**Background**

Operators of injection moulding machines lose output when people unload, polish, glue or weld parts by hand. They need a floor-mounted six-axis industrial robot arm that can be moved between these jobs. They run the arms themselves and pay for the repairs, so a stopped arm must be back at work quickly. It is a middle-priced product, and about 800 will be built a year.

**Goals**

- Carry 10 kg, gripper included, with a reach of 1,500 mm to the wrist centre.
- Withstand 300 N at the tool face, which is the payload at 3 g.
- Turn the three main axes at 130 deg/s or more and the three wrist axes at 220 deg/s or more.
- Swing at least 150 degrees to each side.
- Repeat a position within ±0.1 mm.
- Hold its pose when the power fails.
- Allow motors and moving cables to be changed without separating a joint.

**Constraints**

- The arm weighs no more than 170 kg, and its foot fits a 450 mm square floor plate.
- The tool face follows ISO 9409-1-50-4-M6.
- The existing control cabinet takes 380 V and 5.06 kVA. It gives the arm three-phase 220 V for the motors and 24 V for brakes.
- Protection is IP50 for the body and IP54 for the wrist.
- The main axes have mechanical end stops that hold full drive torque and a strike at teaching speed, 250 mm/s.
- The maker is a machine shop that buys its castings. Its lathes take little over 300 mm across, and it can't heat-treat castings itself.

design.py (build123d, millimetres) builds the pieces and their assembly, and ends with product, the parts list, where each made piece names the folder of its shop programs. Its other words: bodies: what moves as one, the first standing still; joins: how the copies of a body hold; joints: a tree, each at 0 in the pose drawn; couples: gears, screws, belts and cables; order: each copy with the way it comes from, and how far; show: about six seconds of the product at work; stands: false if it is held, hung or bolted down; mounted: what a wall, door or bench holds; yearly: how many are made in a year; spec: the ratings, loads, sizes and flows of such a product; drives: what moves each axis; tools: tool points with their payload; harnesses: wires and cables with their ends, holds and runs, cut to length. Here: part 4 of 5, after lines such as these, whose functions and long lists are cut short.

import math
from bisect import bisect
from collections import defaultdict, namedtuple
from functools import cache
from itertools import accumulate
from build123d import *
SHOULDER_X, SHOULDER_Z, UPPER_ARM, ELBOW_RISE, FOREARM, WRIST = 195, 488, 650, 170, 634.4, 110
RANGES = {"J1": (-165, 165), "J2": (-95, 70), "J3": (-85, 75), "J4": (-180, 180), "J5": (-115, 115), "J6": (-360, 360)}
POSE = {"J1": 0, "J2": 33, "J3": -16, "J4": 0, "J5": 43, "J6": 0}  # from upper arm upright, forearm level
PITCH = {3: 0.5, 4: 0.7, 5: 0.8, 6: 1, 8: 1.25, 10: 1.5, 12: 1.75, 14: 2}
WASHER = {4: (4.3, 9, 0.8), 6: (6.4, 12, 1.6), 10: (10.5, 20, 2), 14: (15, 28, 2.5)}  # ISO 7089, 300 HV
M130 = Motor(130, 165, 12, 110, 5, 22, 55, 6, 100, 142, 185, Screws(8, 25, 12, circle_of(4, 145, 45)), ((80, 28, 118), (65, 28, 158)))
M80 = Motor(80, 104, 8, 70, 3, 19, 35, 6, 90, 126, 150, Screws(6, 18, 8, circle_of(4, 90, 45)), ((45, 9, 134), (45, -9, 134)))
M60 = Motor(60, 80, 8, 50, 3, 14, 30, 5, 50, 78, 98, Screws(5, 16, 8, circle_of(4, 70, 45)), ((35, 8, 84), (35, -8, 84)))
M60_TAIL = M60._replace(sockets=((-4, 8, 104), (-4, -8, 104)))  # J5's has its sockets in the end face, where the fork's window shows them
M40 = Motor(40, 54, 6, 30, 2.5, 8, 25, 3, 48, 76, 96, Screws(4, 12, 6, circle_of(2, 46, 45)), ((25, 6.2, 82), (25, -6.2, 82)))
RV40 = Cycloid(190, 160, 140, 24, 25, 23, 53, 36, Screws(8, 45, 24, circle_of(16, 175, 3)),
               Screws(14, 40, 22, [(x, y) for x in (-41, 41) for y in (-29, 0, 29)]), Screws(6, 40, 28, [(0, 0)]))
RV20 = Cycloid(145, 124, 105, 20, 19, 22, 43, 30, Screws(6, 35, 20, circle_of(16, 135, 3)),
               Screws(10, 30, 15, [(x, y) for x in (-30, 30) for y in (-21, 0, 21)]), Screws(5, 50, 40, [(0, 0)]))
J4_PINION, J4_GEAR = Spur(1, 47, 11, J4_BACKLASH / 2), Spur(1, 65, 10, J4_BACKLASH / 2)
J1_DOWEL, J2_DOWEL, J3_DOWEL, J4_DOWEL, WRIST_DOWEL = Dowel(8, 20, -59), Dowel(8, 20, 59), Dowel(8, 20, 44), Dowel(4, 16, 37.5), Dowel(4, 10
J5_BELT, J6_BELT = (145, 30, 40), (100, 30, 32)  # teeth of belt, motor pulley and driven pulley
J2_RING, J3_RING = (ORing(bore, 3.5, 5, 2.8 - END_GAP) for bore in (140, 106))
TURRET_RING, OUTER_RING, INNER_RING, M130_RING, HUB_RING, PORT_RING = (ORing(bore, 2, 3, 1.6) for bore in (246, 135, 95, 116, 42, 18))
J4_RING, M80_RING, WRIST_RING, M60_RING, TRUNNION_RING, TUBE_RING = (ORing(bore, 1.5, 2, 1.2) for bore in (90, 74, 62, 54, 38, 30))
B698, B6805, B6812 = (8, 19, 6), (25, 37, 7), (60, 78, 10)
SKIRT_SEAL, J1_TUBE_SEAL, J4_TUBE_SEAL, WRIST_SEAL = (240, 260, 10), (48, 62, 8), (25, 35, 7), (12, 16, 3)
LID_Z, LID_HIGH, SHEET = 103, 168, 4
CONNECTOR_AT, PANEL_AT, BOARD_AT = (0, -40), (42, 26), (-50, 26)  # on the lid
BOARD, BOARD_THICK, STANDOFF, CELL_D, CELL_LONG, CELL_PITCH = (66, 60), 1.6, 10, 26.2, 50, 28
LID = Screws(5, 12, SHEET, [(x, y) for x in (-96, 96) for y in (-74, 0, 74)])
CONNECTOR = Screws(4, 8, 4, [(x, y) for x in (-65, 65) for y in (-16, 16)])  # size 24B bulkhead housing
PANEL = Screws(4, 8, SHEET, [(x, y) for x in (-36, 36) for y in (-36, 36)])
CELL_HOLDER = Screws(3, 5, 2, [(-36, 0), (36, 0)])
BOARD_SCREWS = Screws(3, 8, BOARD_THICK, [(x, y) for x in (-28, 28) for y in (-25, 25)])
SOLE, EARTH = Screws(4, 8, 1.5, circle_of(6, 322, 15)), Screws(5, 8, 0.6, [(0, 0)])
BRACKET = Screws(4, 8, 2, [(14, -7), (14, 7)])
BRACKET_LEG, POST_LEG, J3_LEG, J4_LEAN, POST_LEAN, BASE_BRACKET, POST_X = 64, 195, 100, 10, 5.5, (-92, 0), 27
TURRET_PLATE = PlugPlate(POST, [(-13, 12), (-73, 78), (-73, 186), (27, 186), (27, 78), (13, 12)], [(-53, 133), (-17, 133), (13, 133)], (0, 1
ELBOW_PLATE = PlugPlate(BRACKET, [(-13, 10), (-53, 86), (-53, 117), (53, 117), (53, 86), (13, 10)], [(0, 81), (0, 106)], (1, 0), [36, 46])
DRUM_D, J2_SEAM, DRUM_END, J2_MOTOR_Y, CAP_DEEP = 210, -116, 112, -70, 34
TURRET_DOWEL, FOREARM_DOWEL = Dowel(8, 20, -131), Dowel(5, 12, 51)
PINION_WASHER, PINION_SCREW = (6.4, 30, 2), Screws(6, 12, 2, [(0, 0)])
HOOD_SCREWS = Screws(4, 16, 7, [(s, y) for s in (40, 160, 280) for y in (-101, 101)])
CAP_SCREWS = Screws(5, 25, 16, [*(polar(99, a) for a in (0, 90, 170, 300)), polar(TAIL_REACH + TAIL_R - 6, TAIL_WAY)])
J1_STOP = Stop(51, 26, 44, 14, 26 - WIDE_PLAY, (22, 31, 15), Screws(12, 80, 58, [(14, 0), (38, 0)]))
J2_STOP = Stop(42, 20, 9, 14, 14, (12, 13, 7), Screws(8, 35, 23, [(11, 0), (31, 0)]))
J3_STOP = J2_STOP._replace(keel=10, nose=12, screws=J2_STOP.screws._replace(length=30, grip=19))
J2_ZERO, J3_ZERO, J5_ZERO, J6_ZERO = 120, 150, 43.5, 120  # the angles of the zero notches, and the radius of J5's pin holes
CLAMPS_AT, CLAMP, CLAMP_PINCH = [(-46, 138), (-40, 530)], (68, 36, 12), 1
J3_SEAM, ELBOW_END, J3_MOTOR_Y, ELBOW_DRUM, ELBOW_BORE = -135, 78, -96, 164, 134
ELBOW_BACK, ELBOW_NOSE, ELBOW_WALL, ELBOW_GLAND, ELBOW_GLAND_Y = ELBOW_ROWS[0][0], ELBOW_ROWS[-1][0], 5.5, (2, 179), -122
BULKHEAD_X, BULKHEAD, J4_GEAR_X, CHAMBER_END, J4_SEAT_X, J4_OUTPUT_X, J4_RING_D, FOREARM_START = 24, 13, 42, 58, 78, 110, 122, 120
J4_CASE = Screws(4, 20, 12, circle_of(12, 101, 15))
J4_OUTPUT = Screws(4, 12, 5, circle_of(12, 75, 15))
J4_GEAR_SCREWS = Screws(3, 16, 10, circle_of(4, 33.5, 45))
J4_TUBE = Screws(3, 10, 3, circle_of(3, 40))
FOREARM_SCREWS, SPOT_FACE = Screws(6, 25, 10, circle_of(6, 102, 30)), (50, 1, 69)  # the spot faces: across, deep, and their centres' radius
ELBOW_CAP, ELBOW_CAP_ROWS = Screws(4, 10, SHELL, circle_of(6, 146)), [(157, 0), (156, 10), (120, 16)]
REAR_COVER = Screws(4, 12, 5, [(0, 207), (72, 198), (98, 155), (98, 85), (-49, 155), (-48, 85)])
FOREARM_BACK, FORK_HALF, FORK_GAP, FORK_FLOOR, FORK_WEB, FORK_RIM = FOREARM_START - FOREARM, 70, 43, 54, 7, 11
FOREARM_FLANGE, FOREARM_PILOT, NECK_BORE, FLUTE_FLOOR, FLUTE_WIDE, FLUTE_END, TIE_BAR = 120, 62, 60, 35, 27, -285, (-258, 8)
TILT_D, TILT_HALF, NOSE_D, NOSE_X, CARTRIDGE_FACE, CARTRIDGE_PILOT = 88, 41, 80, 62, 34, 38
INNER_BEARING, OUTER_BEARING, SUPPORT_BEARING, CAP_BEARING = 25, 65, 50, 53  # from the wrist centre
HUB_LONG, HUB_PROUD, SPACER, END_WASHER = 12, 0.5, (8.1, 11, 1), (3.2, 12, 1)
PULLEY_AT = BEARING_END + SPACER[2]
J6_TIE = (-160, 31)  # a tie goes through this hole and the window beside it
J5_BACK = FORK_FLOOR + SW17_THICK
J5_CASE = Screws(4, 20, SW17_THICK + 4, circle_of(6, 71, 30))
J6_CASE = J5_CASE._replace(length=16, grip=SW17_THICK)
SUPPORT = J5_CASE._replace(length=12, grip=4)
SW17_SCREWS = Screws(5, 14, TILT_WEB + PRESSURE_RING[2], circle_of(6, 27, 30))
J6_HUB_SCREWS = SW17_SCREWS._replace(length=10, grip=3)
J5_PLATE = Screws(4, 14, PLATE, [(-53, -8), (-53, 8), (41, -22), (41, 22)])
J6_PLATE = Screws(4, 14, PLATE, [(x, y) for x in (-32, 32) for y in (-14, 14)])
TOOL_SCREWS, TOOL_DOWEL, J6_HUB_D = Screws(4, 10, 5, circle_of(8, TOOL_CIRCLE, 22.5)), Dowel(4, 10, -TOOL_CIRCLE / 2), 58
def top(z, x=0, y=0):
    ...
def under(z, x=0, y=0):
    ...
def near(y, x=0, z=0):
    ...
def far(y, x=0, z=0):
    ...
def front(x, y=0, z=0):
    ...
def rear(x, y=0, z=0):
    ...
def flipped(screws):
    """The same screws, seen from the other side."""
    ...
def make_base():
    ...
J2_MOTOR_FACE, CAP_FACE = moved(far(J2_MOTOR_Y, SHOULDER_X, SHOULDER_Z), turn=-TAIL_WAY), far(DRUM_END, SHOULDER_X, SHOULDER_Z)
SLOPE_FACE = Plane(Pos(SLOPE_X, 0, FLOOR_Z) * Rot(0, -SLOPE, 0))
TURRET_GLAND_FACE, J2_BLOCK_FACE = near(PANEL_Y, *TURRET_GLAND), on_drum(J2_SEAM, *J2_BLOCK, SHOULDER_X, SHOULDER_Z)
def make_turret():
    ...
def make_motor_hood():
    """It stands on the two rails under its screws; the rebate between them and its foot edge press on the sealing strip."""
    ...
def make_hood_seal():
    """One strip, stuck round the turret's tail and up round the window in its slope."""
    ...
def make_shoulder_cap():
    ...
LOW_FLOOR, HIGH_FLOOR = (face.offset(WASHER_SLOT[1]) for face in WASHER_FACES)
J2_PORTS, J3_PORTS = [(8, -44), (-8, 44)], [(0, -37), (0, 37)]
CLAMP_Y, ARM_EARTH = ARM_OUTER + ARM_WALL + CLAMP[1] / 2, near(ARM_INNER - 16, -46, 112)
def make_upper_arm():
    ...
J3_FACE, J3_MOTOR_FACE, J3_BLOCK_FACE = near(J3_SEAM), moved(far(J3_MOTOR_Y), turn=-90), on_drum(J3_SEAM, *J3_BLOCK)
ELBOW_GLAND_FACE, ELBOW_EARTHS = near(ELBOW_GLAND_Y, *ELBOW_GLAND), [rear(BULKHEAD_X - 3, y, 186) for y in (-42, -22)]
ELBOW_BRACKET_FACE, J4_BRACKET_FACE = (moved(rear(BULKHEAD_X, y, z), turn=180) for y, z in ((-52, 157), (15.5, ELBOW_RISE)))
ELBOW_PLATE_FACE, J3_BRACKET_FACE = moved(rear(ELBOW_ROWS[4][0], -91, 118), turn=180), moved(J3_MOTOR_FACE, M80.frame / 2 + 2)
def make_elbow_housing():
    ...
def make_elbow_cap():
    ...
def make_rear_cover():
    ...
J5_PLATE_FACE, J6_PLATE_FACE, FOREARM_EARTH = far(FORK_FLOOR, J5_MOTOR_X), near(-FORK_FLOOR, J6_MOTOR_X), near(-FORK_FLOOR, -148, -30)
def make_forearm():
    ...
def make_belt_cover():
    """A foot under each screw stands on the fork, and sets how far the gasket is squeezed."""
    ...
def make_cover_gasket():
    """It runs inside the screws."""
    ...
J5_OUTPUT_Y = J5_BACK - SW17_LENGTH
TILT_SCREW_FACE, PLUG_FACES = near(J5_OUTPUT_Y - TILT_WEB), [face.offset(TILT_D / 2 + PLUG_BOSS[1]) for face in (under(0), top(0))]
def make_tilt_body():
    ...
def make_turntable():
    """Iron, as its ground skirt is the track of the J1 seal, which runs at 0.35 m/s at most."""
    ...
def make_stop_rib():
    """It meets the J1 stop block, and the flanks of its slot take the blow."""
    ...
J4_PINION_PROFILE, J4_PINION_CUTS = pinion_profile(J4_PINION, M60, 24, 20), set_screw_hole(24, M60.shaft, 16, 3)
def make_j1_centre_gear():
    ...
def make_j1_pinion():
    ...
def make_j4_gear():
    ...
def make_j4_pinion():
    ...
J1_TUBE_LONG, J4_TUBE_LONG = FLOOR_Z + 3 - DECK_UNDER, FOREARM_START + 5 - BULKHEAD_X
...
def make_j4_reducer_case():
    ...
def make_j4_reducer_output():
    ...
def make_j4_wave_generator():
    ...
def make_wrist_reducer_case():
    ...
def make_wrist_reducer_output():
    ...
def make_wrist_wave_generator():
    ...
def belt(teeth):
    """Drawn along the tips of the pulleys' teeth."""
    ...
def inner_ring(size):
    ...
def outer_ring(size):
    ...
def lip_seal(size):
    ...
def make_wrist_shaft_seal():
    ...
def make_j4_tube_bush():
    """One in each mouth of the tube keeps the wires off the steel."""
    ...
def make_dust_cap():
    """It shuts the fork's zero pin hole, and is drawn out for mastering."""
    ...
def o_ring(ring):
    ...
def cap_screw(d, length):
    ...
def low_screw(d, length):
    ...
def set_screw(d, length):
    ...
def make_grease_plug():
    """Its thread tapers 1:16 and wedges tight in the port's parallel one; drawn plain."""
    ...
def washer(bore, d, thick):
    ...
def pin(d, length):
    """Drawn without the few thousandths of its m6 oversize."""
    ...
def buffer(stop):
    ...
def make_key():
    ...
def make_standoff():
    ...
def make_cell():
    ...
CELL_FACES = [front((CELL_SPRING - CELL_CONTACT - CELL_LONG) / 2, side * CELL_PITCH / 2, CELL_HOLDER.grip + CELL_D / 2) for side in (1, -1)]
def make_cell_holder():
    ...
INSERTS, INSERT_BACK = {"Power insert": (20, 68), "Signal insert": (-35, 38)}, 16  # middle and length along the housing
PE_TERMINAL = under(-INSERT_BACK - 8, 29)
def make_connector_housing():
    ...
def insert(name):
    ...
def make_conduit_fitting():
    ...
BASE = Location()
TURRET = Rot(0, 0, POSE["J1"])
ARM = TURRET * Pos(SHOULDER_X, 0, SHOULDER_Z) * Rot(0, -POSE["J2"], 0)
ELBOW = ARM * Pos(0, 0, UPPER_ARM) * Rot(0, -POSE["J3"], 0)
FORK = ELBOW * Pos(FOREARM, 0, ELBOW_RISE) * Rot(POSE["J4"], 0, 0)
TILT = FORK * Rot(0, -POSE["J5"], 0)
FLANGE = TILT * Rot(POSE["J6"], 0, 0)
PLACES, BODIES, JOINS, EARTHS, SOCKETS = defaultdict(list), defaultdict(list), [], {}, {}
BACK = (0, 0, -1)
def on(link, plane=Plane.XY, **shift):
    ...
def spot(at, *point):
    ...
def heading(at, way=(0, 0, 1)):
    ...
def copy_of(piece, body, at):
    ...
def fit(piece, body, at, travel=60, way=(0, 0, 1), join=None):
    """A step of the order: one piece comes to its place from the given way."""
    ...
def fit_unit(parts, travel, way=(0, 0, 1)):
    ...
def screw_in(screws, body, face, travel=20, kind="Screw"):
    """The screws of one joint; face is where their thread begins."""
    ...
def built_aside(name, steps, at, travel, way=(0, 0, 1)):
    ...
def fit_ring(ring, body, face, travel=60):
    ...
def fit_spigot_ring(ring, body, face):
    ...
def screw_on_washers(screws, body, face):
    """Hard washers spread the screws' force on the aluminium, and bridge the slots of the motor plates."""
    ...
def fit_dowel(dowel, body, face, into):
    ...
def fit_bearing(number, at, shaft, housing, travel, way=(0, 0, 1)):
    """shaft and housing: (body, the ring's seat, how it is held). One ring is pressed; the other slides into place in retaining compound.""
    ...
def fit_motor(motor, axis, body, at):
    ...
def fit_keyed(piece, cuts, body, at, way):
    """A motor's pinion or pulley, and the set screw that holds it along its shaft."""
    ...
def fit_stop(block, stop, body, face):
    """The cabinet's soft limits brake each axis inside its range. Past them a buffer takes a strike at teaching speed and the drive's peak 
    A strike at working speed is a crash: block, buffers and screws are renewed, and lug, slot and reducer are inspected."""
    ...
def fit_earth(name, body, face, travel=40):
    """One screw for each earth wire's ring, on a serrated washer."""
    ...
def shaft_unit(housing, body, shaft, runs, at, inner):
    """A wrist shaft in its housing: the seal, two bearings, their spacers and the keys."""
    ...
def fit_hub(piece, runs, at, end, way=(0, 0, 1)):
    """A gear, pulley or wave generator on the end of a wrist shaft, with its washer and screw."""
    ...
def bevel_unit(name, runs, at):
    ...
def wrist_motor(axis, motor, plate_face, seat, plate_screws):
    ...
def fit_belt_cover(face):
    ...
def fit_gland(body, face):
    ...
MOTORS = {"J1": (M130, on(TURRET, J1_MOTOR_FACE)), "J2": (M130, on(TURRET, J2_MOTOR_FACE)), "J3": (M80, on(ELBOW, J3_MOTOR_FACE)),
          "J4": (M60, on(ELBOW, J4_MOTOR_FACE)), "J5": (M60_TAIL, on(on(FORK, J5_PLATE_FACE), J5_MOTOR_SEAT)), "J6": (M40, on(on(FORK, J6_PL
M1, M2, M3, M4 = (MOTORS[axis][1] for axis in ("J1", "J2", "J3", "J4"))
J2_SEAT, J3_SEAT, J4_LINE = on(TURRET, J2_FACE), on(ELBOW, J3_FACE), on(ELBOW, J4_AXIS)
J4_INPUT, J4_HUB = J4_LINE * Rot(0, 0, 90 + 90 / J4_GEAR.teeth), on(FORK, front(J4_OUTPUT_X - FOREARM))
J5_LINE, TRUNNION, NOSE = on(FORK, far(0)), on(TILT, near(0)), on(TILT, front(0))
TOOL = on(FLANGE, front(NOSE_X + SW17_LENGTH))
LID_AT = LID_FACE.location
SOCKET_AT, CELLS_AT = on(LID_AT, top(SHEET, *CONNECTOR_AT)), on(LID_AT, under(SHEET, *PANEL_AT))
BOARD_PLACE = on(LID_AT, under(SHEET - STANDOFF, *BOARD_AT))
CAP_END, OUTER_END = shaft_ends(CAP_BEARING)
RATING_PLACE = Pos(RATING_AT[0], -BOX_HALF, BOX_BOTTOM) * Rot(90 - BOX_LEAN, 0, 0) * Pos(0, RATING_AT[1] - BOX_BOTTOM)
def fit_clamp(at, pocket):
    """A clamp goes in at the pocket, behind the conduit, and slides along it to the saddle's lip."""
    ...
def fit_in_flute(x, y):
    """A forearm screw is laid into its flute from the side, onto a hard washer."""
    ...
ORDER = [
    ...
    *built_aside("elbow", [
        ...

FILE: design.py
        *built_aside("J4 reducer", [
            fit_unit([("J4 reducer case", "elbow", J4_LINE), ("J4 reducer output", "forearm", on(FORK, front(-FOREARM))), ("J4 wave generator", "J4 input", J4_INPUT)], 60),
            fit("J4 gear", "J4 input", J4_INPUT * Pos(0, 0, J4_GEAR_X), 20, BACK),
            screw_in(J4_GEAR_SCREWS, "J4 input", on(J4_INPUT, under(J4_GEAR_X + J4_GEAR.width))),
        ], J4_LINE, 90),
        screw_in(J4_CASE, "elbow", J4_LINE * Pos(0, 0, J4_SEAT_X), 30),
        fit_dowel(J4_DOWEL, "forearm", J4_HUB, "J4 reducer output-1"),
        *built_aside("J4 hub", [fit("J4 hub", "forearm", J4_HUB),
                                *(fit_ring(TUBE_RING, "forearm", on(J4_HUB, J4_HUB_CUTS[name].face)) for name in ("output O-ring", "tube O-ring"))], J4_HUB, 60),
        screw_in(J4_OUTPUT, "forearm", J4_HUB),
        fit_dowel(FOREARM_DOWEL, "forearm", J4_HUB * Pos(0, 0, J4_HUB_THICK), "J4 hub-1"),
        fit("J4 cable tube", "forearm", on(J4_HUB, under(J4_HUB_THICK + 3)), 120, BACK),
        screw_in(J4_TUBE, "forearm", J4_HUB * Pos(0, 0, J4_HUB_THICK + 3)),
        *(fit("J4 tube bush", "forearm", on(J4_HUB, mouth), 120, join=("J4 cable tube-1", "press"))
          for mouth in (top(J4_HUB_THICK + 3 + J4_TUBE.grip), under(J4_HUB_THICK + 3 - J4_TUBE_LONG))),
        fit_ring(M60_RING, "elbow", M4, 110),
        *built_aside("J4 motor", [fit_motor(M60, "J4", "elbow", M4),
                                  *fit_keyed("J4 pinion", J4_PINION_CUTS, "J4 rotor", M4 * Pos(0, 0, BULKHEAD_X - J4_GEAR_X - J4_GEAR.width - 0.5), BACK)], M4, 140),
        screw_in(M60.screws, "elbow", M4, M60.length),
        {"put": [copy_of("Elbow plug plate", "elbow", on(ELBOW, ELBOW_PLATE_FACE))], "path": [heading(ELBOW, (-3, 16, 12)), heading(ELBOW, (-140, 0, 0))]},
        screw_in(ELBOW_PLATE.screws, "elbow", on(ELBOW, ELBOW_PLATE_FACE), 140),
        fit("Tie bracket", "elbow", on(ELBOW, ELBOW_BRACKET_FACE), 110),
        screw_in(BRACKET, "elbow", on(ELBOW, ELBOW_BRACKET_FACE), 110),
        fit("J4 tie bracket", "elbow", on(ELBOW, J4_BRACKET_FACE), 110),
        screw_in(BRACKET, "elbow", on(ELBOW, J4_BRACKET_FACE), 110),
        *fit_earth("elbow in", "elbow", on(ELBOW, ELBOW_EARTHS[0]), 110),
        *fit_earth("elbow out", "elbow", on(ELBOW, ELBOW_EARTHS[1]), 110),
    ], J3_SEAT, 80, BACK),
    *screw_on_washers(RV20.output_screws, "upper arm", on(ARM, near(J3_SEAM - RV20.face, 0, UPPER_ARM))),
    *(fit("Grease plug", "upper arm", on(ARM, floor, x=x, y=y)) for floor, ports in ((LOW_FLOOR, J2_PORTS), (HIGH_FLOOR, J3_PORTS)) for x, y in ports),
    *fit_stop("Stop block", J2_STOP, "turret", on(TURRET, J2_BLOCK_FACE)),
    *fit_stop("J3 stop block", J3_STOP, "elbow", on(ELBOW, J3_BLOCK_FACE)),
    # J5
    fit("Forearm", "forearm", FORK, 40, (1, 0, 0)),
    *(step for x, y in FOREARM_SCREWS.points for step in fit_in_flute(x, y)),
    *fit_earth("forearm", "forearm", on(FORK, FOREARM_EARTH)),
    fit("Dust cap", "forearm", on(FORK, near(-FORK_FLOOR, J5_ZERO)), 30, join=("Forearm-1", "press")),
    fit("Tilt body", "tilt body", TILT, 140, (1, 0, 0)),
    *built_aside("J5 reducer", [
        fit_unit([("Wrist reducer case", "forearm", on(FORK, near(J5_BACK))), ("Wrist reducer output", "tilt body", on(TILT, near(J5_BACK)))], 60, BACK),
        fit_dowel(WRIST_DOWEL, "tilt body", on(TILT, near(J5_OUTPUT_Y)), "Wrist reducer output-1"),
    ], J5_LINE, 60),
    *built_aside("J5 input", [
        *shaft_unit("J5 input cap", "forearm", "J5 input shaft", "J5 input", J5_LINE, CAP_BEARING),
        fit_ring(WRIST_RING, "forearm", on(FORK, near(J5_BACK))),
        *fit_hub("Wrist wave generator", "J5 input", on(FORK, near(J5_BACK)), on(J5_LINE, CAP_END)),
    ], J5_LINE, 50),
    screw_in(J5_CASE, "forearm", on(FORK, far(FORK_FLOOR))),
    fit("J5 pressure ring", "tilt body", on(TILT, TILT_SCREW_FACE), 100),
    screw_in(SW17_SCREWS, "tilt body", on(TILT, near(J5_OUTPUT_Y)), 100, "Low screw"),  # this face has no room for an O-ring: it is bedded in flange sealant
    # J6: one bevel cartridge is also the tilt body's second trunnion
    fit_spigot_ring(TRUNNION_RING, "tilt body", TRUNNION * Pos(0, 0, CARTRIDGE_FACE)),
    *bevel_unit("trunnion", "J6 cross shaft", TRUNNION),
    fit_bearing(6805, TRUNNION * Pos(0, 0, SUPPORT_BEARING), ("tilt body", "Bevel cartridge-1", "press"), ("forearm", "Support ring-1", "glue"), 50),
    fit("Support ring", "forearm", on(FORK, near(0))),
    screw_in(SUPPORT, "forearm", on(FORK, near(-FORK_FLOOR))),
    *bevel_unit("J6 input", "J6 input", NOSE),
    *fit_hub("Wrist wave generator", "J6 input", NOSE * Pos(0, 0, NOSE_X), on(NOSE, OUTER_END)),
    fit_ring(WRIST_RING, "tilt body", NOSE * Pos(0, 0, NOSE_X)),
    fit_unit([("Wrist reducer case", "tilt body", NOSE * Pos(0, 0, NOSE_X)), ("Wrist reducer output", "flange", on(FLANGE, front(NOSE_X)))], 50),
    screw_in(J6_CASE, "tilt body", NOSE * Pos(0, 0, NOSE_X), 30),
    fit_dowel(WRIST_DOWEL, "flange", TOOL, "Wrist reducer output-2"),
    fit("J6 hub", "flange", TOOL),
    screw_in(J6_HUB_SCREWS, "flange", TOOL, kind="Low screw"),
    fit_dowel(TOOL_DOWEL, "flange", TOOL * Pos(0, 0, J6_HUB_THICK), "J6 hub-1"),
    fit("Tool flange", "flange", TOOL),
    screw_in(TOOL_SCREWS, "flange", TOOL * Pos(0, 0, J6_HUB_THICK)),
    *(fit("Grease plug", "tilt body", on(TILT, face), 30) for face in PLUG_FACES),
    *fit_gland("turret", on(TURRET, TURRET_GLAND_FACE)),
    *fit_gland("elbow", on(ELBOW, ELBOW_GLAND_FACE)),
    # the arm and wrist harnesses are laid here, and the clamps are closed on the conduit
    *fit_clamp(CLAMPS_AT[0], (-42, 97)),
    *fit_clamp(CLAMPS_AT[1], (-33, 570)),
    # J5 is plugged through the opposite window once it is in; J6 is plugged outside, and draws its leads in after it, through the slot beside its plate
    # the wrist motors' plates slide in their slots to tension the belts
    *wrist_motor("J5", M60_TAIL, J5_PLATE_FACE, J5_MOTOR_SEAT, J5_PLATE),
    *wrist_motor("J6", M40, J6_PLATE_FACE, J6_MOTOR_SEAT, J6_PLATE),
    fit("J5 belt", "forearm", on(FORK, far(PULLEY_AT + 0.5)), 30),
    *fit_hub("J5 driven pulley", "J5 input", J5_LINE * Pos(0, 0, PULLEY_AT), on(J5_LINE, OUTER_END)),
    fit("J6 belt", "forearm", on(FORK, near(-PULLEY_AT - 0.5)), 30),
    *fit_hub("J6 driven pulley", "J6 cross shaft", TRUNNION * Pos(0, 0, PULLEY_AT), on(TRUNNION, OUTER_END)),
    # the box and the covers are closed
    *built_aside("lid", [
        fit("Box lid", "base", LID_AT),
        *fit_earth("lid", "base", on(LID_AT, LID_EARTH)),
        *(fit("Standoff", "base", BOARD_PLACE * Pos(x, y, -STANDOFF), 15, BACK, join=("Box lid-1", "press")) for x, y in BOARD_SCREWS.points),
        fit("Encoder board", "base", BOARD_PLACE),
        screw_in(BOARD_SCREWS, "base", BOARD_PLACE),
        fit_unit([("Connector housing", "base", SOCKET_AT), *((name, "base", SOCKET_AT * Pos(x, 0)) for name, (x, _) in INSERTS.items())], 40),
        screw_in(CONNECTOR, "base", SOCKET_AT),
        *built_aside("battery", [
            fit("Battery panel", "base", on(LID_AT, top(SHEET, *PANEL_AT))),
            fit("Cell holder", "base", CELLS_AT),
            screw_in(CELL_HOLDER, "base", CELLS_AT),
            *(fit("Cell", "base", on(CELLS_AT, face), 30, (0, 1, 0), join=("Cell holder-1", "snap")) for face in CELL_FACES),
        ], LID_AT, 50),
        screw_in(PANEL, "base", on(LID_AT, top(SHEET, *PANEL_AT))),
    ], LID_AT, 50),
    screw_in(LID, "base", LID_AT),
    fit("Rating plate", "base", RATING_PLACE, 20, join=("Base-1", "glue")),
    fit("Hood seal", "turret", TURRET, 250, join=("Turret-1", "glue")),  # self-adhesive
    fit("Motor hood", "turret", TURRET, 250),
    screw_in(HOOD_SCREWS, "turret", on(TURRET, SLOPE_FACE)),
    fit("Shoulder cap", "turret", on(TURRET, CAP_FACE)),
    screw_in(flipped(CAP_SCREWS), "turret", on(TURRET, CAP_FACE)),
    fit("Elbow cap", "elbow", on(ELBOW, far(ELBOW_END))),
    screw_in(ELBOW_CAP, "elbow", on(ELBOW, far(ELBOW_END))),
    fit("Rear cover", "elbow", ELBOW * Pos(ELBOW_BACK, 0, 0), 40, (-1, 0, 0)),
    screw_in(REAR_COVER, "elbow", on(ELBOW, rear(ELBOW_BACK))),
    *fit_belt_cover(on(FORK, near(-FORK_HALF))),
    *fit_belt_cover(on(FORK, far(FORK_HALF))),
]


# The cabinet (3 x 380 V, 5.06 kVA) is left out. It holds the breaker, the transformer to 220 V, the drives and a 2 A fuse for each brake;
# its stop button drops the drives' contactor and the brakes' 24 V.
# rail                        source                       cable                                    load
# 3 x 220 V, 7.5 A (22 peak)  drives 1 and 2               power insert, AWG16 singles, M17 plug    J1 and J2 motors
# 3 x 220 V, 4 A (12 peak)    drive 3                      power insert, AWG20 singles, Micro-Fit   J3 motor
# 3 x 220 V, 1.6 A (5 peak)   drives 4 to 6                power insert, AWG22 singles, Micro-Fit   J4 to J6 motors
# 24 V, 0.3 to 0.9 A          each drive's brake output    power insert, AWG22 singles, motor plug  six brakes
# 5 V, 0.15 A, and RS-485     each drive's encoder input   signal insert, board, screened cable     six encoders
# 3.6 V, 0.6 mA               two cells, diodes and fuse   board, the same screened cable           the encoders' turn counters
# Earth comes in on the connector's leading contact, which bonds its housing, and goes to the lid and the base. One wire across each joint
# takes it on to the turret, upper arm, elbow and forearm; each motor stands on bare metal, and has an earth core back to its drive as well.
# Each motor's phases are twisted together. Each encoder cable's screen has a pole of its own, and is earthed at the board, apart from 0 V.
# The harness parts at plug pairs in the turret and the elbow, so that the length in the conduit can be changed alone.
MOTOR_WIRES = {"J1": (16, 7.5, 0.9), "J2": (16, 7.5, 0.9), "J3": (20, 4, 0.5), "J4": (22, 1.6, 0.3), "J5": (22, 1.6, 0.3), "J6": (22, 1, 0.3)}  # AWG, amps, brake amps
POWER_CORES = (("U", "red"), ("V", "white"), ("W", "black"), ("PE", "green-yellow"), ("BRAKE", "brown"), ("BRAKE_RETURN", "blue"))
ENCODER_CORES = (("5V", "red"), ("GND", "black"), ("DP", "blue"), ("DN", "violet"), ("GND", "grey"), ("VBAT", "brown"), ("SCREEN", "silver"))
ENCODER_PLUGS, DRIVE_PINS, CELL_NETS = {"J1": ("J1", "J2", "J3"), "J2": ("J4", "J5", "J6")}, ("GND", "5V", "DN", "DP"), ("CELL1", "GND", "CELL2", "GND")
BOARD_PINS, ARM_AXES, WRIST_AXES = 8, ("J3", "J4", "J5", "J6"), ("J5", "J6")  # pins for each encoder on the board; the axes that pass each plug pair
X, Y, Z = (1, 0, 0), (0, 1, 0), (0, 0, 1)


def encoder_net(axis, core):
    return core if core in ("GND", "VBAT", "SCREEN") else f"{axis}_{core}"


def led(link, *points):
    return [spot(link, *point) for point in points]


def covered(cover, *via):
    return {"via": list(via), "cover": cover}


def held(how, copy, link, at, along):
    return {**({how: copy} if copy else {}), "at": spot(link, *at), "along": heading(link, along)}


def motor_plug(axis, which):
    """Each one latches, or is screwed on."""
    motor, at = MOTORS[axis]
    mouth = on(at, socket_face(motor, which))
    return {"on": SOCKETS[axis][which], "by": (("Micro-Fit 2x3", "CLIK-Mate 2x4"), ("M17 6", "M12 8"))[motor is M130][which], "at": spot(mouth), "out": heading(mouth),
            "row": heading(mouth, X), "keyed": "length and axis sleeve", **({"after": f"@{axis} motor"} if motor is M60_TAIL else {})}


def contacts(name, count):
    """The crimp contacts in the back of an insert, six to a row."""
    back, rows = SOCKET_AT * Pos(INSERTS[name][0], 0, -INSERT_BACK), math.ceil(count / 6)
    return {"on": f"{name}-1", "by": "lead", "at": spot(back), "out": heading(back, BACK), "row": heading(back, X),
            "pins": {str(k + 1): spot(back, 5 * (k // 6 - (rows - 1) / 2), 5 * (k % 6 - 2.5), 0) for k in range(count)}}


def motor_plugs(*axes):
    return {f"{axis} {kind}": motor_plug(axis, which) for axis in axes for which, kind in enumerate(("power", "encoder"))}


def on_plate(place, lane, side):
    """A frame on a plug pair or on one of its ties, with z along the cables."""
    piece, plate, _ = INLINE[place]
    at, (y, z) = tie_place(plate, lane, side), plate.along
    return on(PLACES[piece][0], Plane((plate.screws.grip + PLUG_RISE, at.X, at.Y), (0, z, -y), (0, y, z)))


def inline_plugs(place, other, side):
    """One half of each pair on the turret's or the elbow's plate; side: the way that its wires leave."""
    frames = {name: (by, on_plate(place, lane, 0)) for lane, (name, by, _) in enumerate(INLINE[place][2])}
    return {name: {"by": by, "mates": f"{other}.{name}", "body": place, "at": spot(at), "out": heading(at, (0, 0, side)), "row": heading(at, X)} for name, (by, at) in frames.items()}


def plug_ties(place, side):
    piece, _, pairs = INLINE[place]
    return {f"{name} tie": held("tie", f"{piece}-1", on_plate(place, lane, side), (0, 0, 0), Z) for lane, (name, *_) in enumerate(pairs)}


def tied_plug(name):
    """The start of a run: half a pair, the free length behind it, and its tie."""
    reaches = {pair[0]: reach for _, plate, pairs in INLINE.values() for pair, reach in zip(pairs, plate.reaches)}
    return name, reaches[name] - PLUG_BACK, f"{name} tie"


def ring(name, turn):
    screw, at = EARTHS[name]
    return {name: {"on": screw, "by": f"ring M{EARTH.d}", "at": spot(at), "out": heading(at * Rot(0, 0, turn), X), "row": heading(at)}}


def bond(start, end, size):
    return ["PE", f"{start}.1", f"{end}.1", f"AWG{size} PTFE flex 600 V green-yellow"]


def motor_wires(axis, start, end):
    """start and end: (plug, the axes that it carries)."""
    size, amps, brake_amps = MOTOR_WIRES[axis]
    return [[core if core == "PE" else f"{axis}_{core}", *(f"{plug}.{len(POWER_CORES) * axes.index(axis) + pin}" for plug, axes in (start, end)),
             f"AWG{size if pin < 5 else 22} PTFE flex 600 V {colour}", amps if pin < 4 else brake_amps * (pin > 4)] for pin, (core, colour) in enumerate(POWER_CORES, 1)]


def encoder_cable(axis, start, end):
    firsts = [axes.index(axis) * (BOARD_PINS if plug.startswith("board") else len(ENCODER_CORES)) for plug, axes in (start, end)]
    return {"kind": "6x0.08 screened robot cable", "d": 4.3, "from": start[0], "to": end[0],
            "cores": [[encoder_net(axis, core), *(str(first + pin) for first in firsts), colour, 0.15 if pin < 3 else 0.01] for pin, (core, colour) in enumerate(ENCODER_CORES, 1)]}


def plug_for(axis, kind, place=None):
    """Where an axis' wires end in a harness: at the pair in that place which carries them, or else at the motor."""
    pairs = INLINE[place][2] if place else ()
    return next(((name, axes) for name, _, axes in pairs if kind in name and axis in axes), (f"{axis} {kind}", (axis,)))


# All pairs latch, and no two on one plate are alike. PLUG_RISE: from the plate to their middle; PLUG_BACK: from there to the wires
INLINE = {"turret": ("Turret plug plate", TURRET_PLATE, [("turret power", "Micro-Fit 2x12", ARM_AXES), ("turret encoder", "Micro-Fit 2x7", ARM_AXES[:2]),
                                                         ("turret wrist encoder", "Micro-Fit 2x8", WRIST_AXES)]),
          "elbow": ("Elbow plug plate", ELBOW_PLATE, [("elbow power", "Micro-Fit 2x6", WRIST_AXES), ("elbow encoder", "Micro-Fit 2x7", WRIST_AXES)])}
PLUG_RISE, PLUG_BACK = 4.5, 8

BASE_HARNESS = {
    "name": "Base", "after": "Sole plate-1",
    "ends": {
        "power": contacts("Power insert", 36),
        **{f"board {plug}": {"board": "Encoder board-1", "ref": plug} for plug in ENCODER_PLUGS},
        **ring("base out", 70), **ring("turret in", 20), **motor_plugs("J1", "J2"), **inline_plugs("turret", "Arm", 1),
    },
    "holds": {
        "box": held("", None, BASE, (-150, -6, 52), X),
        "base": held("tie", "Tie bracket-1", BASE, (BASE_BRACKET[0], -6, 50), X),
        "post": held("tie", "Cable post-1", PLACES["Cable post"][0] * Rot(0, -POST_LEAN, 0), (-9, 0, POST_LEG - TIE_DROP), Z),
        **plug_ties("turret", 1),
    },
    "runs": [
        # these three let the lid stand 130 mm off the box
        covered("braid", "power", 260, *led(BASE, (-238, -32, 68), (-222, -62, 100), (-205, -38, 125), (-195, -12, 90)), "box"),
        ["board J1", 290, *led(BASE, (-215, 68, 135), (-175, 66, 112), (-200, 58, 72), (-212, 18, 52)), "box"],
        ["board J2", 280, *led(BASE, (-215, 42, 135), (-170, 42, 112), (-195, 40, 78), (-208, 12, 62)), "box"],
        ["base out", 165, *led(BASE, (-244, 62, 76), (-225, 20, 48)), "box"],
        covered("braid", "box", 59, "base"),
        # along J1 the wires lie greased in a loose braid, so that each twists by itself, and only the braid can touch the liner
        covered("braid", "base", 470, *led(BASE, (-22, -2, 62), (0, 0, 120), (0, 0, 270)), "post"),
        covered("twisted", "post", 185, *led(TURRET, (10, 16, 478), (45, 36, 455), (66, 30, 405)), "J1 power"),
        ["post", 200, *led(TURRET, (26, 6, 484), (72, 14, 468), (62, 28, 430)), "J1 encoder"],
        covered("twisted", "post", 255, *led(TURRET, (24, -2, 476), (62, -6, 440), (80, -5, 390), (84, 20, 355)), "J2 power"),
        ["post", 350, *led(TURRET, (28, 0, 484), (64, 0, 450), (76, 0, 390), (72, 25, 345), (72, 70, 345)), "J2 encoder"],
        ["post", 275, *led(TURRET, (14, 4, 472), (32, 8, 440), (42, 10, 340), (62, 45, 280)), "turret in"],
        covered("braid", *tied_plug("turret power"), 75, *led(TURRET, (0, -19, 474)), "post"),
        [*tied_plug("turret encoder"), 104, *led(TURRET, (18, -19, 482)), "post"],
        [*tied_plug("turret wrist encoder"), 125, *led(TURRET, (33, -18, 488)), "post"],
    ],
    "wires": [*(wire for axis in POSE for wire in motor_wires(axis, ("power", list(POSE)), plug_for(axis, "power", "turret"))), bond("base out", "turret in", 14)],
    "cables": [encoder_cable(axis, (f"board {plug}", axes), plug_for(axis, "encoder", "turret")) for plug, axes in ENCODER_PLUGS.items() for axis in axes],
}
ARM_HARNESS = {
    "name": "Arm", "after": "Conduit fitting-2",
    "ends": {
        **inline_plugs("turret", "Base", -1), **ring("turret to arm", 0), **ring("turret out", 0), **ring("upper arm", 90),
        **ring("elbow in", 0), **motor_plugs("J3", "J4"), **inline_plugs("elbow", "Wrist", 1),
    },
    "holds": {  # the glands and clamps hold the conduit, and a tie behind each gland holds the wires themselves
        "turret tie": held("tie", "Tie bracket-2", PLACES["Tie bracket"][1], (-8, 0, BRACKET_LEG - 4), (0, -1, 0)),
        "turret gland": held("by", "Conduit fitting-1", PLACES["Conduit fitting"][0], (0, 0, 7), Z),
        **{name: held("by", f"Conduit clamp-{k + 1}", PLACES["Conduit clamp"][k], (0, CLAMP_PINCH / 2, 0), Z) | {"after": f"Conduit clamp-{k + 1}"}
           for k, name in enumerate(("lower clamp", "upper clamp"))},
        "elbow gland": held("by", "Conduit fitting-2", PLACES["Conduit fitting"][1], (0, 0, 7), BACK),
        "elbow tie": held("tie", "Tie bracket-3", PLACES["Tie bracket"][2], (-8, 0, BRACKET_LEG - TIE_DROP), Y),
        "J3 tie": held("tie", "J3 tie bracket-1", PLACES["J3 tie bracket"][0], (6, 0, J3_LEG - TIE_DROP), Z),
        **plug_ties("turret", -1), **plug_ties("elbow", 1),
    },
    "runs": [
        covered("braid", *tied_plug("turret power"), 50, "turret tie"),
        [*tied_plug("turret encoder"), 72, *led(TURRET, (22, -42, 330)), "turret tie"],
        [*tied_plug("turret wrist encoder"), 102, *led(TURRET, (36, -38, 326)), "turret tie"],
        ["turret to arm", 85, *led(TURRET, (16, -40, 290)), "turret tie"],
        ["turret out", 130, *led(TURRET, (68, -58, 286), (24, -44, 310)), "turret tie"],
        covered("braid", "turret tie", 67, "turret gland"),
        covered("conduit 21", "turret gland", 480, *led(TURRET, (5, -245, 338), (62, -258, 410)), *led(ARM, (-48, -240, 40), (-42, -215, 86)), "lower clamp"),
        ["lower clamp", 120, *led(ARM, (-46, -180, 175), (-46, -158, 150)), "upper arm"],  # it leaves by a slit in the conduit
        covered("conduit 21", "lower clamp", 402, *led(ARM, (-58, CLAMP_Y + 4, 330)), "upper clamp"),
        covered("conduit 21", "upper clamp", 410, *led(ARM, (-22, -222, 640)), *led(ELBOW, (-12, -240, 89), (2, -236, 155), (2, -190, 179)), "elbow gland"),
        covered("braid", "elbow gland", 120, *led(ELBOW, (-6, -98, 185), (-24, -70, 184)), "elbow tie"),
        covered("braid", "elbow tie", 145, *led(ELBOW, (-10, -58, 88)), "J3 tie"),
        covered("twisted", "J3 tie", 39, "J3 power"),
        ["J3 tie", 42, "J3 encoder"],
        covered("twisted", "elbow tie", 55, "J4 power"),
        ["elbow tie", 75, "J4 encoder"],
        ["elbow tie", 110, *led(ELBOW, (-14, -66, 132), (8, -68, 160)), "elbow in"],
        covered("braid", *tied_plug("elbow power"), 128, *led(ELBOW, (-22, -72, 65), (-28, -60, 95)), "elbow tie"),
        [*tied_plug("elbow encoder"), 178, *led(ELBOW, (-44, -60, 47), (-42, -38, 84)), "elbow tie"],
    ],
    "wires": [*(wire for axis in ARM_AXES for wire in motor_wires(axis, plug_for(axis, "power", "turret"), plug_for(axis, "power", "elbow"))),
              bond("turret to arm", "upper arm", 16), bond("turret out", "elbow in", 16)],
    "cables": [encoder_cable(axis, plug_for(axis, "encoder", "turret"), plug_for(axis, "encoder", "elbow")) for axis in ARM_AXES],
}
WRIST_HARNESS = {
    "name": "Wrist", "after": "Conduit fitting-2",
    "ends": {**inline_plugs("elbow", "Arm", -1), **ring("elbow out", 90), **ring("forearm", 160), **motor_plugs(*WRIST_AXES)},
    "holds": {
        "J4 tie": held("tie", "J4 tie bracket-1", ELBOW, (BULKHEAD_X - BRACKET_LEG + TIE_DROP, 0, ELBOW_RISE), X),
        "neck": held("tie", "Forearm-1", FORK, (TIE_BAR[0], TIE_BAR[1] - 8, 0), X),
        "J6 tie": held("tie", "Forearm-1", FORK, (J6_TIE[0], -FORK_FLOOR - 4, J6_TIE[1] - 5), X),
        **plug_ties("elbow", -1),
    },
    "runs": [
        covered("braid", *tied_plug("elbow power"), 145, *led(ELBOW, (-40, -80, 172), (-54, -55, 174), (-52, -14, 170)), "J4 tie"),
        [*tied_plug("elbow encoder"), 138, *led(ELBOW, (-54, -62, 190), (-60, -18, 176)), "J4 tie"],
        ["elbow out", 125, *led(ELBOW, (0, -20, 208), (-50, -14, 190)), "J4 tie"],
        covered("braid", "J4 tie", 425, *led(ELBOW, (BULKHEAD_X, 0, ELBOW_RISE), (FOREARM_START, 0, ELBOW_RISE)), "neck"),
        # all four leads come out of the fork's window, so that they are plugged in view
        covered("twisted", "neck", 142, *led(FORK, (-214, -45, -5), (-186, -76, -8)), "J5 power"),
        ["neck", 170, *led(FORK, (-218, -45, 3), (-190, -80, 6)), "J5 encoder"],
        covered("braid", "neck", 128, *led(FORK, (-212, -30, 13), (-190, -55, 20)), "J6 tie"),
        covered("braid", "J6 tie", 130, *led(FORK, (-118, -58, 32), (-98, -25, 30)), "J6 power"),
        ["J6 tie", 128, *led(FORK, (-122, -57, 27), (-107, -25, 26)), "J6 encoder"],
        ["neck", 135, *led(FORK, (-222, -25, -16), (-200, -52, -18), (-175, -57, -20)), "forearm"],
    ],
    "wires": [*(wire for axis in WRIST_AXES for wire in motor_wires(axis, plug_for(axis, "power", "elbow"), plug_for(axis, "power"))), bond("elbow out", "forearm", 18)],
    "cables": [encoder_cable(axis, plug_for(axis, "encoder", "elbow"), plug_for(axis, "encoder")) for axis in WRIST_AXES],
}
PE_AT = on(SOCKET_AT * Pos(INSERTS["Power insert"][0], 0), PE_TERMINAL)
EARTH_HARNESSES = [
    {"name": f"{name.title()} earth", "after": "Power insert-1" if name == "lid" else "Sole plate-1",
     "ends": {"leading PE": {"on": "Power insert-1", "by": "ferrule", "at": spot(PE_AT, 0, side * 4.5, 0), "out": heading(PE_AT)}, **ring(stud, turn)},
     "runs": [["leading PE", length, *led(BASE, *way), stud]],
     "wires": [["PE", "leading PE.1", f"{stud}.1", "2.5 mm2 green-yellow"]]}
    for name, stud, side, turn, length, way in (("inlet", "base in", 1, 110, 220, [(-205, -55, 48), (-175, -72, 62), (-215, -82, 85)]),
                                                ("lid", "lid", -1, -90, 90, [(-245, -58, 90), (-268, -76, 92)]))
]
SIGNAL_HARNESS = {
    "name": "Signal", "after": "Signal insert-1",
    "ends": {"insert": contacts("Signal insert", 24), "board": {"board": "Encoder board-1", "ref": "J3"}},
    "runs": [{"via": ["insert", 65, "board"], "cover": "twisted"}],
    "wires": [[encoder_net(axis, core), f"insert.{4 * k + pin}", f"board.{4 * k + pin}", f"AWG26 {dict(ENCODER_CORES[:4])[core]}", 0.15 if pin < 3 else 0.01]
              for k, axis in enumerate(POSE) for pin, core in enumerate(DRIVE_PINS, 1)],
}
CELL_HARNESS = {
    "name": "Cells", "after": "@battery",
    "ends": {"holder": {"on": "Cell holder-1", "by": "lead", "at": spot(CELLS_AT, 0, 0, CELL_HOLDER.grip + 0.65 * CELL_D), "out": heading(CELLS_AT), "row": heading(CELLS_AT, X), "pitch": 2},
             "board": {"board": "Encoder board-1", "ref": "J4"}},
    "runs": [["holder", 150, *led(BASE, (-215, -10, 145)), "board"]],
    "wires": [[name, f"holder.{pin}", f"board.{pin}", f"AWG24 {'black' if name == 'GND' else 'red'}", 0.001] for pin, name in enumerate(CELL_NETS, 1)],
}
HARNESSES = [BASE_HARNESS, ARM_HARNESS, WRIST_HARNESS, *EARTH_HARNESSES, SIGNAL_HARNESS, CELL_HARNESS]


def copies(name, piece):
    return [place * piece for place in PLACES[name]]


if __name__ == "__main__":
    assembly = Compound(children=[
        *copies("Base", make_base()),  # Base
        *copies("Skirt seal", lip_seal(SKIRT_SEAL)),  # Skirt seal
        *copies("Stop block", make_stop_block()),  # Stop block
        *copies("J3 stop block", make_j3_stop_block()),  # J3 stop block
        *copies("Stop buffer", buffer(J2_STOP)),  # Stop buffer
        *copies("J1 stop block", make_j1_stop_block()),  # J1 stop block
        *copies("J1 stop buffer", buffer(J1_STOP)),  # J1 stop buffer
        *copies("Turret", make_turret()),  # Turret
        *copies("J1 tube seal", lip_seal(J1_TUBE_SEAL)),  # J1 tube seal
        *copies("Turntable", make_turntable()),  # Turntable
        *copies("Dowel 8x20", pin(8, 20)),  # Dowel 8x20
        *copies("J1 reducer case", make_j1_reducer_case()),  # J1 reducer case
        *copies("J1 reducer carrier", make_j1_reducer_carrier()),  # J1 reducer carrier
        *copies("J1 reducer input", make_j1_reducer_input()),  # J1 reducer input
        *copies("J1 centre gear", make_j1_centre_gear()),  # J1 centre gear
        *copies("Bearing 6812 inner", inner_ring(B6812)),  # Bearing 6812 inner
        *copies("Bearing 6812 outer", outer_ring(B6812)),  # Bearing 6812 outer
        *copies("Stop rib", make_stop_rib()),  # Stop rib
        *copies("J1 cable tube", make_j1_cable_tube()),  # J1 cable tube
        *copies("J1 tube liner", make_j1_tube_liner()),  # J1 tube liner
        *copies("Tie bracket", make_tie_bracket()),  # Tie bracket
        *copies("Earth washer", washer(5.3, 10, EARTH.grip)),  # Earth washer
        *copies("Grease plug", make_grease_plug()),  # Grease plug
        *copies("Cable post", make_cable_post()),  # Cable post
        *copies("Turret plug plate", make_turret_plug_plate()),  # Turret plug plate
        *copies("Motor 130 stator", stator(M130)),  # Motor 130 stator
        *copies("Motor 130 rotor", rotor(M130, RV40)),  # Motor 130 rotor
        *copies("Motor 130 brake", brake(M130)),  # Motor 130 brake
        *copies("Motor 130 encoder", encoder(M130)),  # Motor 130 encoder
        *copies("J1 pinion", make_j1_pinion()),  # J1 pinion
        *copies("Pinion washer", washer(*PINION_WASHER)),  # Pinion washer
        *copies("J2 reducer case", cycloid_case(RV40)),  # J2 reducer case
        *copies("J2 reducer carrier", cycloid_carrier(RV40, J2_PORTS, J2_DOWEL)),  # J2 reducer carrier
        *copies("J2 reducer input gear", cycloid_input(RV40, M130, J2_SEAM - J2_MOTOR_Y + M130.reach)),  # J2 reducer input gear
        *copies("Upper arm", make_upper_arm()),  # Upper arm
        *copies("Conduit clamp", make_conduit_clamp()),  # Conduit clamp
        *copies("Washer M14", washer(*WASHER[14])),  # Washer M14
        *copies("Elbow housing", make_elbow_housing()),  # Elbow housing
        *copies("J3 reducer case", cycloid_case(RV20)),  # J3 reducer case
        *copies("J3 reducer carrier", cycloid_carrier(RV20, J3_PORTS, J3_DOWEL)),  # J3 reducer carrier
        *copies("Motor 80 stator", stator(M80)),  # Motor 80 stator
        *copies("Motor 80 rotor", rotor(M80, RV20)),  # Motor 80 rotor
        *copies("Motor 80 brake", brake(M80)),  # Motor 80 brake
        *copies("Motor 80 encoder", encoder(M80)),  # Motor 80 encoder
        *copies("J3 reducer input gear", cycloid_input(RV20, M80, J3_SEAM - J3_MOTOR_Y + M80.reach)),  # J3 reducer input gear
        *copies("J4 tube seal", lip_seal(J4_TUBE_SEAL)),  # J4 tube seal
        *copies("J4 reducer case", make_j4_reducer_case()),  # J4 reducer case
        *copies("J4 reducer output", make_j4_reducer_output()),  # J4 reducer output
        *copies("J4 wave generator", make_j4_wave_generator()),  # J4 wave generator
        *copies("J4 gear", make_j4_gear()),  # J4 gear
        *copies("J4 hub", make_j4_hub()),  # J4 hub
        *copies("Dowel 5x12", pin(5, 12)),  # Dowel 5x12
        *copies("J4 cable tube", make_j4_cable_tube()),  # J4 cable tube
        *copies("J4 tube bush", make_j4_tube_bush()),  # J4 tube bush
        *copies("J4 tie bracket", make_j4_tie_bracket()),  # J4 tie bracket
        *copies("J3 tie bracket", make_j3_tie_bracket()),  # J3 tie bracket
        *copies("Elbow plug plate", make_elbow_plug_plate()),  # Elbow plug plate
        *copies("Dowel 4x16", pin(4, 16)),  # Dowel 4x16
        *copies("Motor 60 stator", stator(M60)),  # Motor 60 stator
        *copies("Motor 60 rotor", rotor(M60)),  # Motor 60 rotor
        *copies("Motor 60 brake", brake(M60)),  # Motor 60 brake
        *copies("Motor 60 encoder", encoder(M60)),  # Motor 60 encoder
        *copies("Motor 60 tail encoder", encoder(M60_TAIL)),  # Motor 60 tail encoder
        *copies("J4 pinion", make_j4_pinion()),  # J4 pinion
        *copies("Washer M10", washer(*WASHER[10])),  # Washer M10
        *copies("Forearm", make_forearm()),  # Forearm
        *copies("Washer M6", washer(*WASHER[6])),  # Washer M6
        *copies("Dust cap", make_dust_cap()),  # Dust cap
        *copies("Tilt body", make_tilt_body()),  # Tilt body
        *copies("Wrist reducer case", make_wrist_reducer_case()),  # Wrist reducer case
        *copies("Wrist reducer output", make_wrist_reducer_output()),  # Wrist reducer output
        *copies("Dowel 4x10", pin(4, 10)),  # Dowel 4x10
        *copies("J5 pressure ring", make_j5_pressure_ring()),  # J5 pressure ring
        *copies("J5 input cap", make_j5_input_cap()),  # J5 input cap
        *copies("J5 input shaft", make_j5_input_shaft()),  # J5 input shaft
        *copies("Bearing 698 inner", inner_ring(B698)),  # Bearing 698 inner
        *copies("Bearing 698 outer", outer_ring(B698)),  # Bearing 698 outer
        *copies("Wrist shaft seal", make_wrist_shaft_seal()),  # Wrist shaft seal
        *copies("Spacer ring", washer(*SPACER)),  # Spacer ring
        *copies("End washer", washer(*END_WASHER)),  # End washer
        *copies("Key", make_key()),  # Key
        *copies("Wrist wave generator", make_wrist_wave_generator()),  # Wrist wave generator
        *copies("Bevel cartridge", make_bevel_cartridge()),  # Bevel cartridge
        *copies("Bevel shaft", make_bevel_shaft()),  # Bevel shaft
        *copies("Mitre gear", make_mitre_gear()),  # Mitre gear
        *copies("Cartridge shim", make_cartridge_shim()),  # Cartridge shim
        *copies("Bearing 6805 inner", inner_ring(B6805)),  # Bearing 6805 inner
        *copies("Bearing 6805 outer", outer_ring(B6805)),  # Bearing 6805 outer
        *copies("Support ring", make_support_ring()),  # Support ring
        *copies("J6 hub", make_j6_hub()),  # J6 hub
        *copies("Tool flange", make_tool_flange()),  # Tool flange
        *copies("Gland plate", make_gland_plate()),  # Gland plate
        *copies("Conduit fitting", make_conduit_fitting()),  # Conduit fitting
        *copies("J5 motor plate", make_j5_motor_plate()),  # J5 motor plate
        *copies("J5 motor pulley", make_j5_motor_pulley()),  # J5 motor pulley
        *copies("Washer M4", washer(*WASHER[4])),  # Washer M4
        *copies("J6 motor plate", make_j6_motor_plate()),  # J6 motor plate
        *copies("Motor 40 stator", stator(M40)),  # Motor 40 stator
        *copies("Motor 40 rotor", rotor(M40)),  # Motor 40 rotor
        *copies("Motor 40 brake", brake(M40)),  # Motor 40 brake
        *copies("Motor 40 encoder", encoder(M40)),  # Motor 40 encoder
        *copies("J6 motor pulley", make_j6_motor_pulley()),  # J6 motor pulley
        *copies("J5 belt", belt(J5_BELT)),  # J5 belt
        *copies("J5 driven pulley", make_j5_driven_pulley()),  # J5 driven pulley
        *copies("J6 belt", belt(J6_BELT)),  # J6 belt
        *copies("J6 driven pulley", make_j6_driven_pulley()),  # J6 driven pulley
        *copies("Sole plate", make_sole_plate()),  # Sole plate
        *copies("Box lid", make_box_lid()),  # Box lid
        *copies("Standoff", make_standoff()),  # Standoff
        *copies("Encoder board", make_encoder_board()),  # Encoder board
        *copies("Connector housing", make_connector_housing()),  # Connector housing
        *copies("Power insert", insert("Power insert")),  # Power insert
        *copies("Signal insert", insert("Signal insert")),  # Signal insert
        *copies("Battery panel", make_battery_panel()),  # Battery panel
        *copies("Cell holder", make_cell_holder()),  # Cell holder
        *copies("Cell", make_cell()),  # Cell
        *copies("Rating plate", make_rating_plate()),  # Rating plate
        *copies("Hood seal", make_hood_seal()),  # Hood seal
        *copies("Motor hood", make_motor_hood()),  # Motor hood
        *copies("Shoulder cap", make_shoulder_cap()),  # Shoulder cap
        *copies("Elbow cap", make_elbow_cap()),  # Elbow cap
        *copies("Rear cover", make_rear_cover()),  # Rear cover
        *copies("Cover gasket", make_cover_gasket()),  # Cover gasket
        *copies("Belt cover", make_belt_cover()),  # Belt cover
        *copies("O-ring 135x2", o_ring(OUTER_RING)),  # O-ring 135x2
        *copies("O-ring 95x2", o_ring(INNER_RING)),  # O-ring 95x2
        *copies("O-ring 246x2", o_ring(TURRET_RING)),  # O-ring 246x2
        *copies("O-ring 54x1.5", o_ring(M60_RING)),  # O-ring 54x1.5
        *copies("O-ring 116x2", o_ring(M130_RING)),  # O-ring 116x2
        *copies("O-ring 140x3.5", o_ring(J2_RING)),  # O-ring 140x3.5
        *copies("O-ring 42x2", o_ring(HUB_RING)),  # O-ring 42x2
        *copies("O-ring 18x2", o_ring(PORT_RING)),  # O-ring 18x2
        *copies("O-ring 106x3.5", o_ring(J3_RING)),  # O-ring 106x3.5
        *copies("O-ring 74x1.5", o_ring(M80_RING)),  # O-ring 74x1.5
        *copies("O-ring 90x1.5", o_ring(J4_RING)),  # O-ring 90x1.5
        *copies("O-ring 30x1.5", o_ring(TUBE_RING)),  # O-ring 30x1.5
        *copies("O-ring 62x1.5", o_ring(WRIST_RING)),  # O-ring 62x1.5
        *copies("O-ring 38x1.5", o_ring(TRUNNION_RING)),  # O-ring 38x1.5
        *copies("Earth screw", cap_screw(EARTH.d, EARTH.length)),  # Earth screw
        *copies("Set screw M3x5", set_screw(3, 5)),  # Set screw M3x5
        *copies("Screw M3x5", cap_screw(3, 5)),  # Screw M3x5
        *copies("Screw M3x8", cap_screw(3, 8)),  # Screw M3x8
        *copies("Screw M3x10", cap_screw(3, 10)),  # Screw M3x10
        *copies("Screw M3x16", cap_screw(3, 16)),  # Screw M3x16
        *copies("Screw M4x8", cap_screw(4, 8)),  # Screw M4x8
        *copies("Screw M4x10", cap_screw(4, 10)),  # Screw M4x10
        *copies("Screw M4x12", cap_screw(4, 12)),  # Screw M4x12
        *copies("Screw M4x14", cap_screw(4, 14)),  # Screw M4x14
        *copies("Screw M4x16", cap_screw(4, 16)),  # Screw M4x16
        *copies("Screw M4x20", cap_screw(4, 20)),  # Screw M4x20
        *copies("Set screw M5x6", set_screw(5, 6)),  # Set screw M5x6
        *copies("Low screw M5x10", low_screw(5, 10)),  # Low screw M5x10
        *copies("Low screw M5x14", low_screw(5, 14)),  # Low screw M5x14
        *copies("Screw M5x12", cap_screw(5, 12)),  # Screw M5x12
        *copies("Screw M5x16", cap_screw(5, 16)),  # Screw M5x16
        *copies("Screw M5x20", cap_screw(5, 20)),  # Screw M5x20
        *copies("Screw M5x25", cap_screw(5, 25)),  # Screw M5x25
        *copies("Screw M5x40", cap_screw(5, 40)),  # Screw M5x40
        *copies("Screw M5x50", cap_screw(5, 50)),  # Screw M5x50
        *copies("Low screw M6x12", low_screw(6, 12)),  # Low screw M6x12
        *copies("Screw M6x18", cap_screw(6, 18)),  # Screw M6x18
        *copies("Screw M6x25", cap_screw(6, 25)),  # Screw M6x25
        *copies("Screw M6x35", cap_screw(6, 35)),  # Screw M6x35
        *copies("Screw M6x40", cap_screw(6, 40)),  # Screw M6x40
        *copies("Screw M8x25", cap_screw(8, 25)),  # Screw M8x25
        *copies("Screw M8x30", cap_screw(8, 30)),  # Screw M8x30
        *copies("Screw M8x35", cap_screw(8, 35)),  # Screw M8x35
        *copies("Screw M8x45", cap_screw(8, 45)),  # Screw M8x45
        *copies("Screw M8x50", cap_screw(8, 50)),  # Screw M8x50
        *copies("Screw M10x30", cap_screw(10, 30)),  # Screw M10x30
        *copies("Screw M10x35", cap_screw(10, 35)),  # Screw M10x35
        *copies("Screw M10x40", cap_screw(10, 40)),  # Screw M10x40
        *copies("Screw M12x80", cap_screw(12, 80)),  # Screw M12x80
        *copies("Screw M14x40", cap_screw(14, 40)),  # Screw M14x40
    ])

RED, BLACK = "#e3171e paint", "#1d1d1f paint"
CASTING, BAR, TOUGH_STEEL, MILD_STEEL, SHEET_STEEL = "aluminium A356", "aluminium 6061-T6", "alloy steel 42CrMo4", "mild steel S235", "steel DC01"
# The five A356 links leave the foundry hardened to T6 (ASTM B26: 165 MPa yield, 70 HB), and are machined after that
# The spur gears are hobbed last, from bar that is already tempered to 30 HRC, in place of hardened and ground teeth
MADE = {
    "Base": ("cast iron", BLACK),
    "Turntable": ("ductile iron", RED),
    "Stop rib": ("steel C45", RED),
    **dict.fromkeys(("Turret", "Upper arm", "Elbow housing", "Forearm", "Tilt body"), (CASTING, RED)),
    **dict.fromkeys(("Motor hood", "Shoulder cap", "Rear cover"), (CASTING, BLACK)),
    "Belt cover": ("PC-ABS V0", "#45464a plastic"),
    "Elbow cap": ("PC-ABS V0", "#1d1d1f plastic"),
    "Cover gasket": ("foam", "black rubber"),  # closed-cell EPDM
    "Gland plate": (BAR, BLACK),
    **dict.fromkeys(("J1 centre gear", "J1 pinion", "J4 gear", "J4 pinion"), (TOUGH_STEEL, "steel")),
    **dict.fromkeys(("Bevel shaft", "J1 cable tube", "J4 cable tube", "J5 input shaft", "Tool flange"), ("steel C45", "blackened steel")),
    "Stop block": (MILD_STEEL, "blackened steel"),
    "J4 hub": ("aluminium 7075-T6", BLACK),
    "Bevel cartridge": ("aluminium 7075-T6", "aluminium"),
    **dict.fromkeys(("Support ring", "J5 input cap", "Conduit clamp", "J5 motor plate", "J6 motor plate", *PULLEYS), (BAR, "aluminium")),
    **dict.fromkeys(("Box lid", "Battery panel"), (SHEET_STEEL, BLACK)),
    **dict.fromkeys(("Tie bracket", "Cable post", "Sole plate"), (SHEET_STEEL, "zinc steel")),
    "Rating plate": ("aluminium 5052-H32", "#3a3a3c paint"),
    "Encoder board": ("FR4", "green"),
    "J1 stop block": (TOUGH_STEEL, "blackened steel"),
    **dict.fromkeys(("J6 hub", "J5 pressure ring"), ("steel C45", "blackened steel")),
    "Cartridge shim": ("stainless steel 304", "steel"),
    **dict.fromkeys(("J4 tie bracket", "J3 tie bracket", "Turret plug plate", "Elbow plug plate"), (SHEET_STEEL, "zinc steel")),
    "J3 stop block": (MILD_STEEL, "blackened steel"),
    "J1 tube liner": ("acetal (POM)", "white plastic"),
}


def bought(name, finish, grams, cuts=None, material="steel"):
    threads = [{"male": False, "d": holes.d, "pitch": PITCH[holes.d], "from": spot(holes.face.location, x, y, 0), "to": spot(holes.face.location, x, y, -holes.depth)}
               for holes in (cuts or {}).values() if holes.kind == "tapped" for x, y in holes.points]
    return {"bought": name, "finish": finish, "material": material, "grams": grams, **({"threads": threads} if threads else {})}


def servo(motor, rating, holds, grams, unit=None):
    name = f"AC servo motor 220 V {rating} 3000 rpm, {motor.frame} mm frame, with shaft seal, {holds} N m holding brake for 24 V and 17-bit absolute encoder"
    return {f"Motor {motor.frame} stator": bought(name, "black paint", round(0.55 * grams)),
            f"Motor {motor.frame} rotor": bought(name, "steel", round(0.22 * grams), unit and shaft_thread(motor, unit)),
            f"Motor {motor.frame} brake": bought(name, "dark grey paint", round(0.19 * grams)),
            f"Motor {motor.frame} encoder": bought(name, "black plastic", round(0.04 * grams), material="PA6-GF30")}


def male(d, pitch, length):
    return {"threads": [{"male": True, "d": d, "pitch": pitch, "from": [0, 0, 0], "to": [0, 0, -length]}]}


def hinge(name, carrier, moves, at):
    span = {"range": [end - POSE[name] for end in RANGES[name]]} if name in RANGES else {}
    return {"name": name, "type": "hinge", "on": carrier, "moves": moves, "at": spot(at), "axis": heading(at), **span}


def reduces(follows, drive, ratio, *between):
    return {"follows": follows, "drive": drive, "ratio": ratio, "between": list(between), "unit": True}


def drive(joint, motor, copy, rated, peak, speed, **more):
    return {"joint": joint, "by": [f"Motor {motor.frame} {part}-{copy}" for part in ("stator", "rotor")], "rated": rated, "peak": peak, "speed": speed, "brake": True, **more}


def go(seconds, *angles):
    return {"move": {name: angle - POSE[name] for name, angle in zip(POSE, angles)}, "seconds": seconds}


RV50_NAME, RV40_NAME, RV20_NAME = "hollow cycloidal reducer RV-50C, 32.54:1", "cycloidal reducer RV-40E, 121:1", "cycloidal reducer RV-20E, 81:1"
SW25_NAME, SW17_NAME = "hollow strain wave reducer size 25, 50:1 (51:1 at the ring), with crossed rollers", "strain wave reducer size 17, 50:1, with crossed rollers"
SOCKET_NAME = "heavy-duty bulkhead connector 24B with crimp inserts, 42 poles 500 V 10 A, leading PE contact and 24 signal poles"
PIECES = {
    **{name: {"folder": name.lower().replace(" ", "_"), "material": material, "finish": finish} for name, (material, finish) in MADE.items()},
    **servo(M130, "1.5 kW 4.8 N m", 15, 8200, RV40), **servo(M80, "750 W 2.4 N m", 4, 3200, RV20),
    **servo(M60, "200 W 0.64 N m", 1.3, 1200), **servo(M40, "100 W 0.32 N m", 0.32, 640),
    "J1 reducer case": bought(RV50_NAME, "steel", 6500),
    "J1 reducer carrier": bought(RV50_NAME, "blackened steel", 7200, RV50_CARRIER_CUTS),
    "J1 reducer input": bought(RV50_NAME, "steel", 900, RV50_INPUT_CUTS),
    "J2 reducer case": bought(RV40_NAME, "steel", 3400),
    "J2 reducer carrier": bought(RV40_NAME, "blackened steel", 5650, carrier_cuts(RV40, J2_PORTS, J2_DOWEL)),
    "J2 reducer input gear": bought(RV40_NAME, "steel", 250),
    "J3 reducer case": bought(RV20_NAME, "steel", 1750),
    "J3 reducer carrier": bought(RV20_NAME, "blackened steel", 2770, carrier_cuts(RV20, J3_PORTS, J3_DOWEL)),
    "J3 reducer input gear": bought(RV20_NAME, "steel", 180),
    "J4 reducer case": bought(SW25_NAME, "steel", 450),
    "J4 reducer output": bought(SW25_NAME, "blackened steel", 700, SW25_OUTPUT_CUTS),
    "J4 wave generator": bought(SW25_NAME, "steel", 290, SW25_INPUT_CUTS),
    "Wrist reducer case": bought(SW17_NAME, "blackened steel", 480),
    "Wrist reducer output": bought(SW17_NAME, "steel", 135, SW17_OUTPUT_CUTS),
    "Wrist wave generator": bought(SW17_NAME, "steel", 65),
    "Mitre gear": bought("mitre gear, module 1.5, 20 teeth, bore 8 with keyway, hardened and lapped in pairs", "steel", 30),
